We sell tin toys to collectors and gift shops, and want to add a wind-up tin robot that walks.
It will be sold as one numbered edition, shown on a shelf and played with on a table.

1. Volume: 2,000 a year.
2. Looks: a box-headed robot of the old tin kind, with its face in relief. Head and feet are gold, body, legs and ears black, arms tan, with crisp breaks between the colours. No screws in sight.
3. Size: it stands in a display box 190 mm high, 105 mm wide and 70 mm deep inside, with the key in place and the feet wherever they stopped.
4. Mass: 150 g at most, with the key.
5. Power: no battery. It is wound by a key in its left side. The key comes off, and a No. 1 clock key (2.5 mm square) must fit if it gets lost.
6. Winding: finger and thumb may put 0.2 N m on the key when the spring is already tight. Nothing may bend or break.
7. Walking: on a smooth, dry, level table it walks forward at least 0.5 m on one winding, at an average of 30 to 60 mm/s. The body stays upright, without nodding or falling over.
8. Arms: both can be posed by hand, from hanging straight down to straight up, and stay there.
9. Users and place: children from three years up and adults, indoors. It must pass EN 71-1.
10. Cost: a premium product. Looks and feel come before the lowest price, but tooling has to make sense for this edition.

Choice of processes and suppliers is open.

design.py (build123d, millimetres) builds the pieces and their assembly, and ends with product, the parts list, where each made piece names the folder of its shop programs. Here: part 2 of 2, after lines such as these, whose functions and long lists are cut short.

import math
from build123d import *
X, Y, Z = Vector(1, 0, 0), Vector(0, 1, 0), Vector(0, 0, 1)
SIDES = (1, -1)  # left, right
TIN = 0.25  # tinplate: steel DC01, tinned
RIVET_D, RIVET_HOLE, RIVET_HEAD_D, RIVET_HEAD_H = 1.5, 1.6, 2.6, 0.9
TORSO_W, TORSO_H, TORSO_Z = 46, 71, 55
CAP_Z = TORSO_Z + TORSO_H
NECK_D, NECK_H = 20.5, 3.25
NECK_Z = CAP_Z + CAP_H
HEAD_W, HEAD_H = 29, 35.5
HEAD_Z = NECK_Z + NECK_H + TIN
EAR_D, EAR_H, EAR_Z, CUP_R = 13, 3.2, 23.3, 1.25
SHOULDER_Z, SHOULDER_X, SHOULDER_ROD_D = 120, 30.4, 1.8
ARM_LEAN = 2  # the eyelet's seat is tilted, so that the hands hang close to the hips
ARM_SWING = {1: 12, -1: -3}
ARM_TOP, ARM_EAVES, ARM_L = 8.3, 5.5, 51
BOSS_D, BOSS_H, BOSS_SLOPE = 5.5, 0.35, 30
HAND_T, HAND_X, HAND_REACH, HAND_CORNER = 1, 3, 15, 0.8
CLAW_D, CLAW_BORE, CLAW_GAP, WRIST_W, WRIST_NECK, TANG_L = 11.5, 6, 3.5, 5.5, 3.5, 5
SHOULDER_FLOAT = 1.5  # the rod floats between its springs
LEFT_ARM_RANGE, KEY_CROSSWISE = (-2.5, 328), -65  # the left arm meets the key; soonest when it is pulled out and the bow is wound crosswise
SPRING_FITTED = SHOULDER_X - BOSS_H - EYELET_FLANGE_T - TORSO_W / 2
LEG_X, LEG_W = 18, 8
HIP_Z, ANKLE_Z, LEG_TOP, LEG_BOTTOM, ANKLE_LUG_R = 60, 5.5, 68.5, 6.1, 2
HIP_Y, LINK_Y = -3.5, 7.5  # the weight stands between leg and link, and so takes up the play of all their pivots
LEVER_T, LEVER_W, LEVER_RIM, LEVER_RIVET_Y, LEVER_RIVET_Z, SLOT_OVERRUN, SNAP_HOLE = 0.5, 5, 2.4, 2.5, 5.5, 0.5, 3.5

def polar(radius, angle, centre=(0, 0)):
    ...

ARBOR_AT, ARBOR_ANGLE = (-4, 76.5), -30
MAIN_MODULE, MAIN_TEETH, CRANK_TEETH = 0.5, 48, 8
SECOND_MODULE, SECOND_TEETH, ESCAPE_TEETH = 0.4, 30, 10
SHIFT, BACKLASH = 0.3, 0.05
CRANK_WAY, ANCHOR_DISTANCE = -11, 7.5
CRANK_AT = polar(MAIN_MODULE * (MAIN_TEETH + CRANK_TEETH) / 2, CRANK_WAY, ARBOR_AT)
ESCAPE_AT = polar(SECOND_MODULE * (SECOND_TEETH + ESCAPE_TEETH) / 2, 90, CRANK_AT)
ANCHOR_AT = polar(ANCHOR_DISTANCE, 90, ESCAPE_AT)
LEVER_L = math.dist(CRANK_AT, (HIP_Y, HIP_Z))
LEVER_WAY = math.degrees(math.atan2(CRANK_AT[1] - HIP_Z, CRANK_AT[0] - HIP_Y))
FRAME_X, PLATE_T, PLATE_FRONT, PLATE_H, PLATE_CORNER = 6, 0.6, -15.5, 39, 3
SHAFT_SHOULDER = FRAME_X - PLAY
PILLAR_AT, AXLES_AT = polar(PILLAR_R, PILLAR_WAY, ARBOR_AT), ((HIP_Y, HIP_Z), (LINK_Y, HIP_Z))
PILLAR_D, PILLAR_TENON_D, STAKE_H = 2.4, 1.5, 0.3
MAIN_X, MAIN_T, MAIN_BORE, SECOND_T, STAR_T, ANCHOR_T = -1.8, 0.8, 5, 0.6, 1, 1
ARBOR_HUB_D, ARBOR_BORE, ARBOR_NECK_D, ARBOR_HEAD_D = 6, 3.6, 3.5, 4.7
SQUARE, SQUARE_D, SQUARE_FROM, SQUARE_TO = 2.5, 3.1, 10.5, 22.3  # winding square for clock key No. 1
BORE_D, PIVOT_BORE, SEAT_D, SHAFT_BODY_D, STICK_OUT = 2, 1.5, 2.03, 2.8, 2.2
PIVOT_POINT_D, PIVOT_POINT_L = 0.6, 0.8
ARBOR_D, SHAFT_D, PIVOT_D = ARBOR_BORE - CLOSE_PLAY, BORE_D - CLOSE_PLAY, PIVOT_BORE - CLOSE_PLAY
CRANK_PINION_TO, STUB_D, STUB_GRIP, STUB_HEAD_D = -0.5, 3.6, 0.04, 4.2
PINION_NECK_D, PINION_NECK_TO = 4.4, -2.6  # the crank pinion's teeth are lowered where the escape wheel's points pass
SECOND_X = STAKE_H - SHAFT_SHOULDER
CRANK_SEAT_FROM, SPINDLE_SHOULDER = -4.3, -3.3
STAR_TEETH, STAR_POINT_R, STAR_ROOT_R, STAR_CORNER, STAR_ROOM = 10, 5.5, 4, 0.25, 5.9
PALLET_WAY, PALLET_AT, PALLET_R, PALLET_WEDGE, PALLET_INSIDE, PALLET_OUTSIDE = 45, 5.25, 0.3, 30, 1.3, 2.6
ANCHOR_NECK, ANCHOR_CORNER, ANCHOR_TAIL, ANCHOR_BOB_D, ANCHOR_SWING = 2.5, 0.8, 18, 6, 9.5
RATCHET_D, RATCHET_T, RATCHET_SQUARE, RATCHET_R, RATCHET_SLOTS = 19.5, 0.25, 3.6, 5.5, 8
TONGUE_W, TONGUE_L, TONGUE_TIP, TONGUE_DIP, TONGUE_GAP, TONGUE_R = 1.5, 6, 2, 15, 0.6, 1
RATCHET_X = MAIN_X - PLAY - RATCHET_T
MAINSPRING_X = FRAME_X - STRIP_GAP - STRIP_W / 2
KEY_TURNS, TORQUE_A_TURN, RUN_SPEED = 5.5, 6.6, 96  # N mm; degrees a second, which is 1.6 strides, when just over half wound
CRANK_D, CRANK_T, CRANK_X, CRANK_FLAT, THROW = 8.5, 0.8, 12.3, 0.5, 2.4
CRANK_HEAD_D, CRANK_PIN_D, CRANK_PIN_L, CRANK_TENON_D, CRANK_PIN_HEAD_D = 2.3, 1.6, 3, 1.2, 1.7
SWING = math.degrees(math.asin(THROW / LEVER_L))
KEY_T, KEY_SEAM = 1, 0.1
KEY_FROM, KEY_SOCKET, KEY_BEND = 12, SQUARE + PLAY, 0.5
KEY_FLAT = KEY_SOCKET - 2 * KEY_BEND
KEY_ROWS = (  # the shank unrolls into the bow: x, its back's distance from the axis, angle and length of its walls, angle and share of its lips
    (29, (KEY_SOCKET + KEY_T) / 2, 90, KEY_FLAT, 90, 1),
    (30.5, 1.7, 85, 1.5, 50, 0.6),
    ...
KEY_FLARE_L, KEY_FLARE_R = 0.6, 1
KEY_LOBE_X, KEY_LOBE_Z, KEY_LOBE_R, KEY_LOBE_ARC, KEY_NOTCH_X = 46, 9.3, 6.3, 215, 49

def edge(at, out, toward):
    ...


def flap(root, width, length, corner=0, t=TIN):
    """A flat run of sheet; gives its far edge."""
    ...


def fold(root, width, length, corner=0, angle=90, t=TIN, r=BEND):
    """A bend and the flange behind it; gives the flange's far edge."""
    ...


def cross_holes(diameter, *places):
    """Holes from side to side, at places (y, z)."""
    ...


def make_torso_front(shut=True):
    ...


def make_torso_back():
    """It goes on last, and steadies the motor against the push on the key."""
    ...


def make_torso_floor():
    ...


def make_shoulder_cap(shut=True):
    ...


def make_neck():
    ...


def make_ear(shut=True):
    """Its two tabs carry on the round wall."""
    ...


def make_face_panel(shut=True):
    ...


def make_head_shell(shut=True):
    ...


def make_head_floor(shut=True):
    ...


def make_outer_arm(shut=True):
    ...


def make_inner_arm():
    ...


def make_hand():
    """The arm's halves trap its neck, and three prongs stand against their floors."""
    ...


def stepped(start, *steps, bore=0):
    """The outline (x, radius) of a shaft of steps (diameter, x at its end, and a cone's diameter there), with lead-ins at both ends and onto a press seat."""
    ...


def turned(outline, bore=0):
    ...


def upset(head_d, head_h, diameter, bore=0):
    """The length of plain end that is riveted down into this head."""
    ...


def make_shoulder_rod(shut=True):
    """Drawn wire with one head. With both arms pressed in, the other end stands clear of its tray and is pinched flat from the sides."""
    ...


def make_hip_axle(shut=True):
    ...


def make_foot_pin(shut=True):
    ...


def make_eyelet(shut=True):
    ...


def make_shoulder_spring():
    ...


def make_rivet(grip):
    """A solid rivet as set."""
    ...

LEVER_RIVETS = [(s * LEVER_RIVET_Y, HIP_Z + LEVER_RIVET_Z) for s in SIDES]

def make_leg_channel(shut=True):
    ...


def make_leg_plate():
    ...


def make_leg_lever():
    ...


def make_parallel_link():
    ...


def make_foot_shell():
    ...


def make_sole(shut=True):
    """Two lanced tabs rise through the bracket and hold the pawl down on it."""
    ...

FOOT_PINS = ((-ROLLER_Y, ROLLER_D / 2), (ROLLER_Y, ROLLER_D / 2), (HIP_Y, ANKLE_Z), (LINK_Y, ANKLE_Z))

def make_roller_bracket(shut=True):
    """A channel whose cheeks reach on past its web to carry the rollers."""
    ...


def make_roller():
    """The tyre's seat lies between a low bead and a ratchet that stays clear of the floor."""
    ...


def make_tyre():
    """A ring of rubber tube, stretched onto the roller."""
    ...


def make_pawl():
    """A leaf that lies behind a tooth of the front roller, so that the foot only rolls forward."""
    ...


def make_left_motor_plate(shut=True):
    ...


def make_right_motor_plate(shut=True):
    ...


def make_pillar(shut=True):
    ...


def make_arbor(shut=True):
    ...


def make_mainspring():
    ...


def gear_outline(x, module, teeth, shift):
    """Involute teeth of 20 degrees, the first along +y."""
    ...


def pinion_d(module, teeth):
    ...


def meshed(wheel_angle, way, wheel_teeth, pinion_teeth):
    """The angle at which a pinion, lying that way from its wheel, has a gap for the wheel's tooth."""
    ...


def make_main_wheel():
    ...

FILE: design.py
def make_ratchet_disc():
    dip = math.radians(TONGUE_DIP)
    with BuildPart() as part:
        with BuildSketch(Plane.YZ):
            Circle(RATCHET_D / 2)
            Rectangle(RATCHET_SQUARE, RATCHET_SQUARE, mode=Mode.SUBTRACT)
            with PolarLocations(RATCHET_R, 2):
                with Locations((0, (TONGUE_GAP - TONGUE_L) / 2)):
                    Rectangle(TONGUE_W + 2 * TONGUE_GAP, TONGUE_L + TONGUE_GAP, mode=Mode.SUBTRACT)
        extrude(amount=RATCHET_T)
        for s in SIDES:
            root = flap(edge((RATCHET_T, s * RATCHET_R, -s * TONGUE_L), s * Z, X), TONGUE_W, TONGUE_L - TONGUE_TIP, t=RATCHET_T)
            fold(root, TONGUE_W, (TONGUE_TIP - (TONGUE_R + RATCHET_T) * math.sin(dip)) / math.cos(dip), angle=TONGUE_DIP, t=RATCHET_T, r=TONGUE_R)
    return part.part


def crank_pinion_outline():
    """The blank: the teeth are turned down to a neck that clears the escape wheel, and then to stubs, which bite into the second wheel and are peened over it."""
    return stepped(SECOND_X - 2 * STAKE_H, (STUB_D + STUB_GRIP, SECOND_X + SECOND_T), (PINION_NECK_D, PINION_NECK_TO), (pinion_d(MAIN_MODULE, CRANK_TEETH), CRANK_PINION_TO))


def make_crank_pinion(shut=True):
    with BuildPart() as part:
        turned(crank_pinion_outline(), BORE_D)
        extrude(gear_outline(0, MAIN_MODULE, CRANK_TEETH, SHIFT), 2 * FRAME_X, both=True, mode=Mode.INTERSECT)
        if shut:
            split(bisect_by=Plane.YZ.offset(SECOND_X))
            turned(stepped(SECOND_X - STAKE_H, (STUB_HEAD_D, SECOND_X)), BORE_D)
    return part.part


def make_second_wheel():
    with BuildPart() as part:
        extrude(gear_outline(0, SECOND_MODULE, SECOND_TEETH, -SHIFT), SECOND_T)
        cross_holes(STUB_D, (0, 0))
    return part.part


def escape_pinion_outline():
    return stepped(-SHAFT_SHOULDER, (pinion_d(SECOND_MODULE, ESCAPE_TEETH), SPINDLE_SHOULDER - STAR_T))


def make_escape_pinion():
    with BuildPart() as part:
        turned(escape_pinion_outline(), BORE_D)
        extrude(gear_outline(0, SECOND_MODULE, ESCAPE_TEETH, SHIFT), 2 * FRAME_X, both=True, mode=Mode.INTERSECT)
    return part.part


def make_escape_wheel():
    with BuildPart() as part:
        with BuildSketch(Plane.YZ) as star:
            Polygon(*(polar((STAR_POINT_R, STAR_ROOT_R)[k % 2], k * 180 / STAR_TEETH) for k in range(2 * STAR_TEETH)), align=None)
            fillet(star.vertices(), STAR_CORNER)
        extrude(amount=-STAR_T)
        cross_holes(BORE_D, (0, 0))
    return part.part


def make_anchor():
    """Two blunt pallets astride two and a half teeth, which lift them at 40 degrees even when dry, and a bob whose inertia sets the pace."""
    apex = polar(PALLET_AT - PALLET_R / math.sin(math.radians(PALLET_WEDGE)), 90 - PALLET_WAY, (0, -ANCHOR_DISTANCE))
    inside, elbow = (polar(length, 90 - PALLET_WAY + s * PALLET_WEDGE, apex) for s, length in zip(SIDES, (PALLET_INSIDE, PALLET_OUTSIDE)))
    with BuildPart() as part:
        with BuildSketch(Plane.YZ) as outline:
            with BuildLine():
                Polyline(inside, apex, elbow, (ANCHOR_NECK / 2, ANCHOR_NECK), (ANCHOR_NECK / 2, ANCHOR_TAIL), (0, ANCHOR_TAIL))
                mirror(about=Plane.YZ)
                ThreePointArc(inside, (0, STAR_ROOM - ANCHOR_DISTANCE), (-inside[0], inside[1]))
            make_face()
            fillet(outline.vertices().group_by(Axis.Y)[0], PALLET_R)
            fillet(outline.vertices().sort_by(Axis.X)[:: len(outline.vertices()) - 1], ANCHOR_CORNER)
            with Locations((0, ANCHOR_TAIL)):
                Circle(ANCHOR_BOB_D / 2)
        extrude(amount=-ANCHOR_T)
        cross_holes(BORE_D, (0, 0))
    return part.part


def spindle_outline():
    end = FRAME_X + STICK_OUT
    return stepped(-end, (PIVOT_D, -SHAFT_SHOULDER), (SEAT_D, SPINDLE_SHOULDER), (SHAFT_BODY_D, SHAFT_SHOULDER), (PIVOT_D, end - PIVOT_POINT_L), (PIVOT_D, end, PIVOT_POINT_D))


def make_spindle():
    with BuildPart() as part:
        turned(spindle_outline())
    return part.part


def crankshaft_outline(shut):
    end = CRANK_X + CRANK_T + (0 if shut else upset(CRANK_HEAD_D, STAKE_H, SHAFT_D) / 0.82)  # the flat leaves 82% of the section
    return stepped(-end, (SHAFT_D, CRANK_SEAT_FROM), (SEAT_D, CRANK_PINION_TO), (SHAFT_BODY_D, SHAFT_SHOULDER), (SHAFT_D, end))


def make_crankshaft(shut=True):
    """Both flats lie in one plane. The two cranks go on back to back, which sets their pins half a turn apart."""
    with BuildPart() as part:
        turned(crankshaft_outline(False))
        for s in SIDES:
            with Locations((s * (CRANK_X + SHAFT_D), 0, CRANK_FLAT + SHAFT_D / 2)):
                Box(2 * SHAFT_D, SHAFT_D, SHAFT_D, mode=Mode.SUBTRACT)
        if shut:
            Box(2 * (CRANK_X + CRANK_T), CRANK_D, CRANK_D, mode=Mode.INTERSECT)
            with Locations(*((s * (CRANK_X + CRANK_T + STAKE_H / 2), 0, (CRANK_FLAT - SHAFT_D / 2) / 2) for s in SIDES)):
                Cylinder(CRANK_HEAD_D / 2, STAKE_H, rotation=(0, 90, 0))
    return part.part


def make_crank():
    with BuildPart() as part:
        with BuildSketch(Plane.YZ):
            Circle(CRANK_D / 2)
            Circle(BORE_D / 2, mode=Mode.SUBTRACT)
            with Locations((0, CRANK_FLAT)):
                Rectangle(BORE_D, BORE_D / 2, align=(Align.CENTER, Align.MIN))
        extrude(amount=CRANK_T)
        cross_holes(CRANK_TENON_D, (THROW, 0))
    return part.part


def crank_pin_outline(shut):
    tenon = [(CRANK_PIN_HEAD_D, 0)] if shut else []
    start = -STAKE_H if shut else -upset(CRANK_PIN_HEAD_D, STAKE_H, CRANK_TENON_D)
    return stepped(start, *tenon, (CRANK_TENON_D, CRANK_T), (CRANK_PIN_D, CRANK_T + CRANK_PIN_L))


def make_crank_pin(shut=True):
    with BuildPart() as part:
        turned(crank_pin_outline(shut))
    return part.part


def key_skin(row, inward, shut):
    """The inside (1) or outside (-1) of the key's sheet at that row, as edges from one rim to the other."""
    x, back, wall_angle, wall, lip_angle, lip = row
    knee = math.pi / 2 * (KEY_BEND + KEY_T / 2)
    at, heading, half = Vector(x, back, KEY_FLAT / 2), Z, []
    for length, turn in ((knee, wall_angle), (wall, 0), (lip * knee, lip_angle * shut), (lip * (KEY_FLAT - KEY_SEAM) / 2, 0)):
        points = [at + X.cross(heading) * inward * KEY_T / 2]
        for share in (0.5, 0.5) if turn else (1,):
            chord = 2 * length / math.radians(turn) * math.sin(math.radians(share * turn / 2)) if turn else length
            at, heading = at + heading.rotate(Axis.X, share * turn / 2) * chord, heading.rotate(Axis.X, share * turn)
            points.append(at + X.cross(heading) * inward * KEY_T / 2)
        half.append(points)
    other = [[Vector(p.X, p.Y, -p.Z) for p in points[::-1]] for points in half[::-1]]
    return [Edge.make_three_point_arc(*points) if points[2:] else Edge.make_line(*points) for points in (*other, [other[-1][-1], half[0][0]], *half)]


def key_section(row, shut):
    inside, outside = (key_skin(row, inward, shut) for inward in SIDES)
    return Face(Wire([*inside, Edge.make_line(inside[-1] @ 1, outside[-1] @ 1), *outside[::-1], Edge.make_line(outside[0] @ 0, inside[0] @ 0)]))


def key_bow():
    neck = key_skin(KEY_ROWS[-1], 1, True)[-1] @ 1
    with BuildSketch(Plane.XZ) as outline:
        with BuildLine():
            lobe = CenterArc((KEY_LOBE_X, KEY_LOBE_Z), KEY_LOBE_R, -math.degrees(math.acos((KEY_NOTCH_X - KEY_LOBE_X) / KEY_LOBE_R)), KEY_LOBE_ARC)
            FilletPolyline(lobe @ 1, (neck.X + KEY_FLARE_L, neck.Z), (neck.X, neck.Z), radius=KEY_FLARE_R)
            Line((neck.X, neck.Z), (neck.X, 0))
            Line(lobe @ 0, (KEY_NOTCH_X, 0))
            mirror(about=Plane.XZ)
        make_face()
    return outline.sketch


def make_key(shut=True):
    """One blank: the shank is pressed to a channel, and its lips are rolled shut to a square socket."""
    with BuildPart() as part:
        sections = [key_section(row, shut) for row in KEY_ROWS]
        extrude(sections[0], KEY_ROWS[0][0] - KEY_FROM, dir=-X)
        loft(sections)
        extrude(key_bow(), KEY_T / 2, both=True)
    return part.part


def on_axis(x, place, angle=0):
    return Pos(x, *place) * Rot(angle, 0, 0)


def handed(s):
    """The right side takes the left side's pieces, turned about z."""
    return Rot(0, 0, 90 - 90 * s)


if __name__ == "__main__":
    torso, head = Pos(0, 0, TORSO_Z), Pos(0, 0, HEAD_Z)
    leg = {s: Pos(s * LEG_X, 0, 0) for s in SIDES}
    shoulder = {s: on_axis(s * SHOULDER_X, (0, SHOULDER_Z), ARM_SWING[s]) * handed(s) for s in SIDES}
    arm = {s: shoulder[s] * Rot(0, ARM_LEAN, 0) for s in SIDES}
    crank = {s: on_axis(s * CRANK_X, CRANK_AT, LEVER_WAY) * handed(s) for s in SIDES}
    across = Rot(0, 90, 0)
    LEVER_GRIP = LEVER_T + TIN
    ear, outer_arm, inner_arm, hand, eyelet, spring = make_ear(), make_outer_arm(), make_inner_arm(), make_hand(), make_eyelet(), make_shoulder_spring()
    channel, plate, lever, link, axle = make_leg_channel(), make_leg_plate(), make_leg_lever(), make_parallel_link(), make_hip_axle()
    foot, sole, bracket, roller, tyre, pawl = make_foot_shell(), make_sole(), make_roller_bracket(), make_roller(), make_tyre(), make_pawl()
    spindle, crank_disc, crank_pin = make_spindle(), make_crank(), make_crank_pin()
    foot_pin, lever_rivet = make_foot_pin(), make_rivet(LEVER_GRIP)

    assembly = Compound(children=[
        torso * make_torso_floor(),  # Torso floor-1
        torso * make_torso_front(),  # Torso front-1
        torso * make_torso_back(),  # Torso back-1
        Pos(0, 0, CAP_Z) * make_shoulder_cap(),  # Shoulder cap-1
        Pos(0, 0, NECK_Z + NECK_H) * Rot(180, 0, 0) * make_neck(),  # Neck-1
        head * make_head_floor(),  # Head floor-1
        head * make_head_shell(),  # Head shell-1
        head * make_face_panel(),  # Face panel-1
        *[head * Pos(s * HEAD_W / 2, 0, EAR_Z) * Rot(0, s * 90, 0) * ear for s in SIDES],  # Ear
        Pos(0, 0, SHOULDER_Z) * make_shoulder_rod(),  # Shoulder rod-1
        *[Pos(s * TORSO_W / 2, 0, SHOULDER_Z) * Rot(0, s * 90, 0) * spring for s in SIDES],  # Shoulder spring
        *[shoulder[s] * Pos(-BOSS_H, 0, 0) * eyelet for s in SIDES],  # Eyelet
        *[arm[s] * inner_arm for s in SIDES],  # Inner arm
        *[arm[s] * outer_arm for s in SIDES],  # Outer arm
        *[arm[s] * Pos(HAND_X, 0, 0) * hand for s in SIDES],  # Hand
        Pos(FRAME_X, 0, TORSO_Z) * make_left_motor_plate(),  # Left motor plate-1
        Pos(-FRAME_X, 0, TORSO_Z) * make_right_motor_plate(),  # Right motor plate-1
        on_axis(0, PILLAR_AT) * make_pillar(),  # Pillar-1
        *[on_axis(0, place) * axle for place in AXLES_AT],  # Hip axle
        on_axis(0, ARBOR_AT, ARBOR_ANGLE) * make_arbor(),  # Arbor-1
        on_axis(MAINSPRING_X, ARBOR_AT, ARBOR_ANGLE) * Plane.YZ.location * make_mainspring(),  # Mainspring-1
        on_axis(RATCHET_X, ARBOR_AT, ARBOR_ANGLE) * make_ratchet_disc(),  # Ratchet disc-1
        on_axis(MAIN_X, ARBOR_AT, ARBOR_ANGLE) * make_main_wheel(),  # Main wheel-1
        on_axis(0, ARBOR_AT, ARBOR_ANGLE) * make_key(),  # Key-1
        on_axis(0, CRANK_AT, LEVER_WAY) * make_crankshaft(),  # Crankshaft-1
        on_axis(0, CRANK_AT, meshed(ARBOR_ANGLE, CRANK_WAY, MAIN_TEETH, CRANK_TEETH)) * make_crank_pinion(),  # Crank pinion-1
        on_axis(SECOND_X, CRANK_AT, 90) * make_second_wheel(),  # Second wheel-1
        *[crank[s] * crank_disc for s in SIDES],  # Crank
        *[crank[s] * Pos(0, THROW, 0) * crank_pin for s in SIDES],  # Crank pin
        *[on_axis(0, place) * spindle for place in (ESCAPE_AT, ANCHOR_AT)],  # Spindle
        on_axis(0, ESCAPE_AT, meshed(90, 90, SECOND_TEETH, ESCAPE_TEETH)) * make_escape_pinion(),  # Escape pinion-1
        on_axis(SPINDLE_SHOULDER, ESCAPE_AT) * make_escape_wheel(),  # Escape wheel-1
        on_axis(SPINDLE_SHOULDER, ANCHOR_AT) * make_anchor(),  # Anchor-1
        *[leg[s] * handed(s) * channel for s in SIDES],  # Leg channel
        *[leg[s] * handed(s) * plate for s in SIDES],  # Leg plate
        *[leg[s] * Pos(s * (TIN + (LEVER_T - LEG_W) / 2), HIP_Y, HIP_Z) * lever for s in SIDES],  # Leg lever
        *[leg[s] * handed(s) * Pos(LEVER_GRIP - LEG_W / 2, *place) * across * lever_rivet for s in SIDES for place in LEVER_RIVETS],  # Lever rivet
        *[leg[s] * Pos(0, LINK_Y, HIP_Z) * link for s in SIDES],  # Parallel link
        *[leg[s] * foot for s in SIDES],  # Foot shell
        *[leg[s] * sole for s in SIDES],  # Sole
        *[leg[s] * bracket for s in SIDES],  # Roller bracket
        *[leg[s] * pawl for s in SIDES],  # Pawl
        *[leg[s] * Pos(0, *place) * foot_pin for s in SIDES for place in FOOT_PINS],  # Foot pin
        *[leg[s] * Pos(0, *place) * roller for s in SIDES for place in FOOT_PINS[:2]],  # Roller
        *[leg[s] * Pos(0, *place) * tyre for s in SIDES for place in FOOT_PINS[:2]],  # Tyre
    ])

    GOLD, BLACK, TAN = "#b9a653 paint", "#10131c paint", "#a88c5c paint"
    SHEET, BAR, WIRE = "steel DC01", "free-cutting steel 11SMnPb30", "cold-heading steel C10C"
    HANDS = {"left": 1, "right": 2}  # side, and the number of its copies

    def made(name, material, finish, **words):
        return {name: {"folder": name.lower().replace(" ", "_"), "material": material, "finish": finish, **words}}

    def copies(name, count, side=1):
        return [f"{name}-{k + 1 + (side - 1) * count}" for k in range(count)]

    def hinge(name, on, moves, x, place, **words):
        return {"name": name, "type": "hinge", "on": on, "moves": moves, "at": [x, *place], "axis": [1, 0, 0], **words}

    def put(names, way=None, travel=20, **words):
        return {"put": [names] if isinstance(names, str) else names, **({"from": list(way), "travel": travel} if way else {}), **words}

    bodies = {
        "frame": ["Torso floor-1"],
        "main wheel": ["Main wheel-1"],
        "arbor": ["Arbor-1", "Ratchet disc-1"],
        "key": ["Key-1"],
        "crankshaft": ["Crankshaft-1", "Crank pinion-1", "Second wheel-1", *copies("Crank", 2), *copies("Crank pin", 2)],
        "escape shaft": ["Spindle-1", "Escape pinion-1", "Escape wheel-1"],
        "anchor": ["Spindle-2", "Anchor-1"],
        "shoulder rod": ["Shoulder rod-1"],
    }
    joints = [
        hinge("run", "frame", "main wheel", MAIN_X + MAIN_T / 2, ARBOR_AT),
        hinge("wind", "main wheel", "arbor", MAIN_X + MAIN_T / 2, ARBOR_AT),  # the ratchet lets it turn clockwise only, until the spring is tight
        {"name": "key", "type": "slide", "on": "arbor", "moves": "key", "at": [(KEY_FROM + SQUARE_TO) / 2, *ARBOR_AT], "axis": [1, 0, 0], "range": [0, 12], "comes_out": True, "holds_by": ["Key-1", "Arbor-1"]},
        {"name": "shoulder float", "type": "slide", "on": "frame", "moves": "shoulder rod", "at": [0, 0, SHOULDER_Z], "axis": [1, 0, 0], "range": [-SHOULDER_FLOAT, SHOULDER_FLOAT]},  # the rod can also turn in the torso
        hinge("crank", "frame", "crankshaft", 0, CRANK_AT),
        hinge("escape", "frame", "escape shaft", 0, ESCAPE_AT),
        hinge("anchor", "frame", "anchor", 0, ANCHOR_AT, range=[-ANCHOR_SWING, ANCHOR_SWING]),
    ]
    joins = [
        *([a, b, "stake"] for a, b in (
            ("Torso front-1", "Torso floor-1"), ("Torso front-1", "Torso back-1"), ("Shoulder cap-1", "Torso front-1"),
            ("Head floor-1", "Shoulder cap-1"), ("Head floor-1", "Face panel-1"), ("Head shell-1", "Head floor-1"), ("Face panel-1", "Head shell-1"),
            ("Arbor-1", "Ratchet disc-1"), ("Crank pinion-1", "Second wheel-1"))),
        *([f"{side} motor plate-1", panel, "stake"] for panel in ("Torso floor-1", "Torso back-1") for side in ("Left", "Right")),
        *([pin, f"{side} motor plate-1", "stake"] for pin in ("Pillar-1", *copies("Hip axle", 2)) for side in ("Left", "Right")),
        *([a, b, "press"] for a, b in (("Crankshaft-1", "Crank pinion-1"), ("Spindle-1", "Escape pinion-1"), ("Spindle-1", "Escape wheel-1"), ("Spindle-2", "Anchor-1"))),
    ]
    springs = [{"copy": "Mainspring-1", "from": ["frame", [MAINSPRING_X, *PILLAR_AT]], "to": ["arbor", [MAINSPRING_X, *polar(ARBOR_HUB_D / 2, ARBOR_ANGLE, ARBOR_AT)]]}]
    loops, wheels, bends, limb_groups, arm_steps = [], [], [["Ratchet disc-1", "Main wheel-1"]], [], []
    for (side, n), s in zip(HANDS.items(), SIDES):
        x, pins, rollers, tyres = s * LEG_X, copies("Foot pin", 4, n), copies("Roller", 2, n), copies("Tyre", 2, n)
        bodies |= {
            f"{side} arm": [f"{name}-{n}" for name in ("Inner arm", "Outer arm", "Hand", "Eyelet")],
            f"{side} leg": [f"Leg channel-{n}", f"Leg plate-{n}", f"Leg lever-{n}", *copies("Lever rivet", 2, n)],
            f"{side} link": [f"Parallel link-{n}"],
            f"{side} foot": [f"Roller bracket-{n}", f"Foot shell-{n}", f"Sole-{n}", f"Pawl-{n}", *pins],
            f"{side} front roller": [rollers[0], tyres[0]],
            f"{side} rear roller": [rollers[1], tyres[1]],
        }
        joints += [
            hinge(f"{side} shoulder", "shoulder rod", f"{side} arm", s * SHOULDER_X, (0, SHOULDER_Z), holds_by=[f"Shoulder spring-{n}", f"Eyelet-{n}"], **({"range": LEFT_ARM_RANGE, "after": {"wind": KEY_CROSSWISE, "shoulder float": SHOULDER_FLOAT}} if s > 0 else {})),
            hinge(f"{side} hip", "frame", f"{side} leg", x, (HIP_Y, HIP_Z), range=[-SWING, SWING]),
            hinge(f"{side} ankle", f"{side} leg", f"{side} foot", x, (HIP_Y, ANKLE_Z), range=[-SWING, SWING]),
            hinge(f"{side} link", "frame", f"{side} link", x, (LINK_Y, HIP_Z), range=[-SWING, SWING]),
            # The pawl lets the front roller turn forward only
            *(hinge(f"{side} {end} roller", f"{side} foot", f"{side} {end} roller", x, place) for end, place in zip(("front", "rear"), FOOT_PINS)),
        ]
        loops += [
            {"between": [f"{side} leg", "crankshaft"], "type": "slot", "at": [s * (LEG_X - LEG_W / 2 + TIN + LEVER_T / 2), *polar(s * THROW, LEVER_WAY, CRANK_AT)], "axis": [1, 0, 0], "along": [0, *polar(1, LEVER_WAY)]},
            {"between": [f"{side} link", f"{side} foot"], "at": [x, LINK_Y, ANKLE_Z], "axis": [1, 0, 0]},
        ]
        joins += [[f"{a}-{n}", b if b[-1].isdigit() else f"{b}-{n}", "stake"] for a, b in (
            ("Ear", "Head shell-1"), ("Outer arm", "Inner arm"), ("Eyelet", "Inner arm"), ("Leg channel", "Leg plate"), ("Roller bracket", "Foot shell"), ("Sole", "Roller bracket"), ("Sole", "Pawl"), ("Crank pin", "Crank"))]
        springs.append({"copy": f"Shoulder spring-{n}", "from": ["frame", [s * TORSO_W / 2, 0, SHOULDER_Z]], "to": [f"{side} arm", [s * (TORSO_W / 2 + SPRING_FITTED), 0, SHOULDER_Z]]})
        joins += [["Crankshaft-1", f"Crank-{n}", "stake"], *([pin, f"Roller bracket-{n}", "stake"] for pin in pins), *([*pair, "press"] for pair in zip(tyres, rollers))]
        wheels += [[f"{side} front roller", tyres[0]], [f"{side} rear roller", tyres[1]]]
        bends.append([f"Pawl-{n}", rollers[0]])
        limb_groups += [
            {"group": f"{side} crank", "steps": [put(f"Crank-{n}"), put(f"Crank pin-{n}", s * X, 5)]},
            *({"group": f"{side} {end} wheel", "steps": [put(hub), put(ring, X)]} for end, hub, ring in zip(("front", "rear"), rollers, tyres)),
            {"group": f"{side} carriage", "steps": [
                put(f"Sole-{n}"), put(f"Roller bracket-{n}", Z), put(f"@{side} front wheel", Z), put(f"@{side} rear wheel", Z), put(pins[:2], -X), put(f"Pawl-{n}", Z)]},
            {"group": f"{side} leg", "steps": [
                put(f"Leg channel-{n}"), put(f"Parallel link-{n}", -s * X), put(f"Leg plate-{n}", -s * X), put(f"@{side} carriage", -Z), put(pins[2:], -X),
                put(f"Foot shell-{n}", Z, 70), put(f"Leg lever-{n}", Z), put(copies("Lever rivet", 2, n), -s * X)]},
            {"group": f"{side} inner arm", "steps": [put(f"Inner arm-{n}"), put(f"Eyelet-{n}", -s * X)]},
        ]
        outward = Plane(arm[s]).x_dir
        arm_steps += [put(f"Hand-{n}", outward), put(f"Outer arm-{n}", outward)]

    wound = KEY_TURNS * TORQUE_A_TURN
    stride = 4 * (HIP_Z - ANKLE_Z) * THROW / LEVER_L  # for one turn of the cranks
    walk = 4

    product = {
        "name": "Wind-up walking tin robot toy",
        "yearly": 2000,  # one numbered edition
        "pieces": {
            **made("Torso floor", SHEET, BLACK),
            **made("Torso front", SHEET, BLACK, set=True),
            **made("Torso back", SHEET, BLACK),
            **made("Shoulder cap", SHEET, BLACK, set=True),
            **made("Neck", SHEET, GOLD),
            **made("Head floor", SHEET, GOLD, set=True),
            **made("Head shell", SHEET, GOLD, set=True),
            **made("Face panel", SHEET, GOLD, set=True),
            **made("Ear", SHEET, BLACK, set=True),
            **made("Shoulder rod", "steel C45", "nickel", set=True),
            **made("Shoulder spring", "stainless steel 304", "stainless steel"),
            **made("Eyelet", "brass C260", "brass", set=True),
            **made("Inner arm", SHEET, TAN),
            **made("Outer arm", SHEET, TAN, set=True),
            **made("Hand", SHEET, "nickel"),
            **made("Left motor plate", SHEET, "zinc steel", set=True),
            **made("Right motor plate", SHEET, "zinc steel", set=True),
            **made("Pillar", WIRE, "steel", set=True),
            **made("Arbor", WIRE, "steel", set=True),
            **made("Mainspring", "spring steel", "blackened steel", flexible=True),
            **made("Ratchet disc", "spring steel", "blackened steel", flexible=True),
            **made("Main wheel", SHEET, "steel"),
            **made("Key", SHEET, "zinc steel"),
            **made("Crankshaft", WIRE, "steel", set=True),
            **made("Crank pinion", "brass C260", "brass", set=True),
            **made("Second wheel", SHEET, "steel"),
            **made("Crank", SHEET, "steel"),
            **made("Crank pin", "brass C260", "brass", set=True),
            **made("Spindle", BAR, "steel"),
            **made("Escape pinion", "brass C360", "brass"),
            **made("Escape wheel", "brass C260", "brass"),
            **made("Anchor", SHEET, "steel"),
            **made("Hip axle", "bolt steel 23MnB4", "steel", set=True),
            **made("Leg channel", SHEET, BLACK, set=True),
            **made("Leg plate", SHEET, BLACK),
            **made("Leg lever", SHEET, "zinc steel"),
            **made("Parallel link", SHEET, "tin"),
            **made("Foot shell", SHEET, GOLD),
            **made("Sole", SHEET, "tin", set=True),
            **made("Roller bracket", SHEET, BLACK, set=True),
            **made("Pawl", "stainless spring steel 301", "stainless steel", flexible=True),
            **made("Foot pin", WIRE, "zinc steel", set=True),
            **made("Roller", "acetal (POM)", "black plastic"),
            **made("Tyre", "rubber NR", "black rubber"),
            "Lever rivet": {"bought": f"RIVET {RIVET_D}x{LEVER_GRIP:g}"},
        },
        "bodies": bodies,
        "joins": joins,
        "joints": joints,
        "loops": loops,
        "couples": [
            {"follows": "crank", "drive": "run", "ratio": -MAIN_TEETH / CRANK_TEETH, "between": ["Crank pinion-1", "Main wheel-1"]},
            {"follows": "escape", "drive": "crank", "ratio": -SECOND_TEETH / ESCAPE_TEETH, "between": ["Escape pinion-1", "Second wheel-1"]},
        ],
        "stops": [
            *({"joint": "left shoulder", "at": end, "between": ["Outer arm-1", "Key-1"]} for end in LEFT_ARM_RANGE),
            *({"joint": "shoulder float", "at": -s * SHOULDER_FLOAT, "between": [f"Eyelet-{n}", "Torso front-1"]} for s, n in zip(SIDES, HANDS.values())),
        ],
        "followers": [{"joint": "anchor", "between": ["Anchor-1", "Escape wheel-1"], "pushed": True}],
        # The mainspring is the only supply and the escapement its governor: there are no controlled drives, cables, boards or sensors.
        "springs": springs,
        "bends": bends,
        "rolls": {"along": [0, -1, 0], "wheels": wheels},
        "tools": [{"on": f"Hand-{n}", "at": list((arm[s] * Pos(HAND_X + HAND_T / 2, 0, CLAW_D / 2 - ARM_L - HAND_REACH)).position), "payload_kg": 0} for s, n in zip(SIDES, HANDS.values())],

        "order": [
            *limb_groups,
            {"group": "second wheel", "steps": [put("Crank pinion-1"), put("Second wheel-1", -X)]},
            {"group": "crankshaft", "steps": [put("Crankshaft-1"), put("@second wheel", -X)]},
            {"group": "escape shaft", "steps": [put("Spindle-1"), put("Escape wheel-1", -X), put("Escape pinion-1", -X)]},
            {"group": "anchor", "steps": [put("Spindle-2"), put("Anchor-1", -X)]},
            {"group": "arbor", "steps": [put("Arbor-1"), put("Main wheel-1", -X), put("Ratchet disc-1", -X)]},
            # The right plate lies in a nest that holds the shafts upright, with pillar and axles already riveted in. The axles lead the left plate on,
            # which then meets arbor, crankshaft, spindles and pillar in turn. Spring, teeth and pallets are greased, and the pivots oiled.
            {"group": "motor", "steps": [
                put("Right motor plate-1"), put(["Pillar-1", *copies("Hip axle", 2)], X, 30), put("@crankshaft", X, 30), put("@escape shaft", X), put("@anchor", X), put("@arbor", X, 30),
                put("Mainspring-1", X, 30), put("Left motor plate-1", X), put("@left crank", X), put("@right crank", -X)]},
            {"group": "head", "steps": [put("Head shell-1"), put("Ear-1", X), put("Ear-2", -X), put("Face panel-1", -Y, 30), put("Head floor-1", -Z)]},
            {"group": "top", "steps": [put("Shoulder cap-1"), put("Neck-1", Z), put("@head", Z)]},
            {"group": "shell", "steps": [put("Torso front-1"), put("@top", Z)]},
            {"group": "shoulder", "steps": [put("Shoulder rod-1"), put("@right inner arm", X, 70), put("Shoulder spring-2", X, 70)]},
            put("Torso floor-1"), put("@motor", Z), put("@left leg", X), put("@right leg", -X), put("@shell", Z, 50), put("Torso back-1", Y),
            put("@shoulder", -X, 70), put("Shoulder spring-1", X), put("@left inner arm", X), *arm_steps, put("Key-1", X),
        ],
        "show": [
            {"move": {"wind": -720}, "seconds": 1.5},
            {"move": {"run": walk * RUN_SPEED, "roll": walk * RUN_SPEED / 360 * MAIN_TEETH / CRANK_TEETH * stride}, "seconds": walk, "steady": True},
            {"move": {"left shoulder": 270 - ARM_SWING[1], "right shoulder": -90 - ARM_SWING[-1]}, "seconds": 1.5},
        ],
        "spec": {
            "grams": 115,  # too low: the volumes of the pieces give about 132
            "size": [None, None, HEAD_Z + HEAD_H],
            "work": [{"drive": "run", "by": "spring", "out": f"{side} hip", "travel": 2 * SWING, "newtons": 10, "rated": wound / 2} for side in HANDS],  # half wound; the spring is drawn run down
            "loads": [{"joint": "wind", "newton_metres": 0.2}],  # finger and thumb on the key of a spring that is wound tight
        },
    }
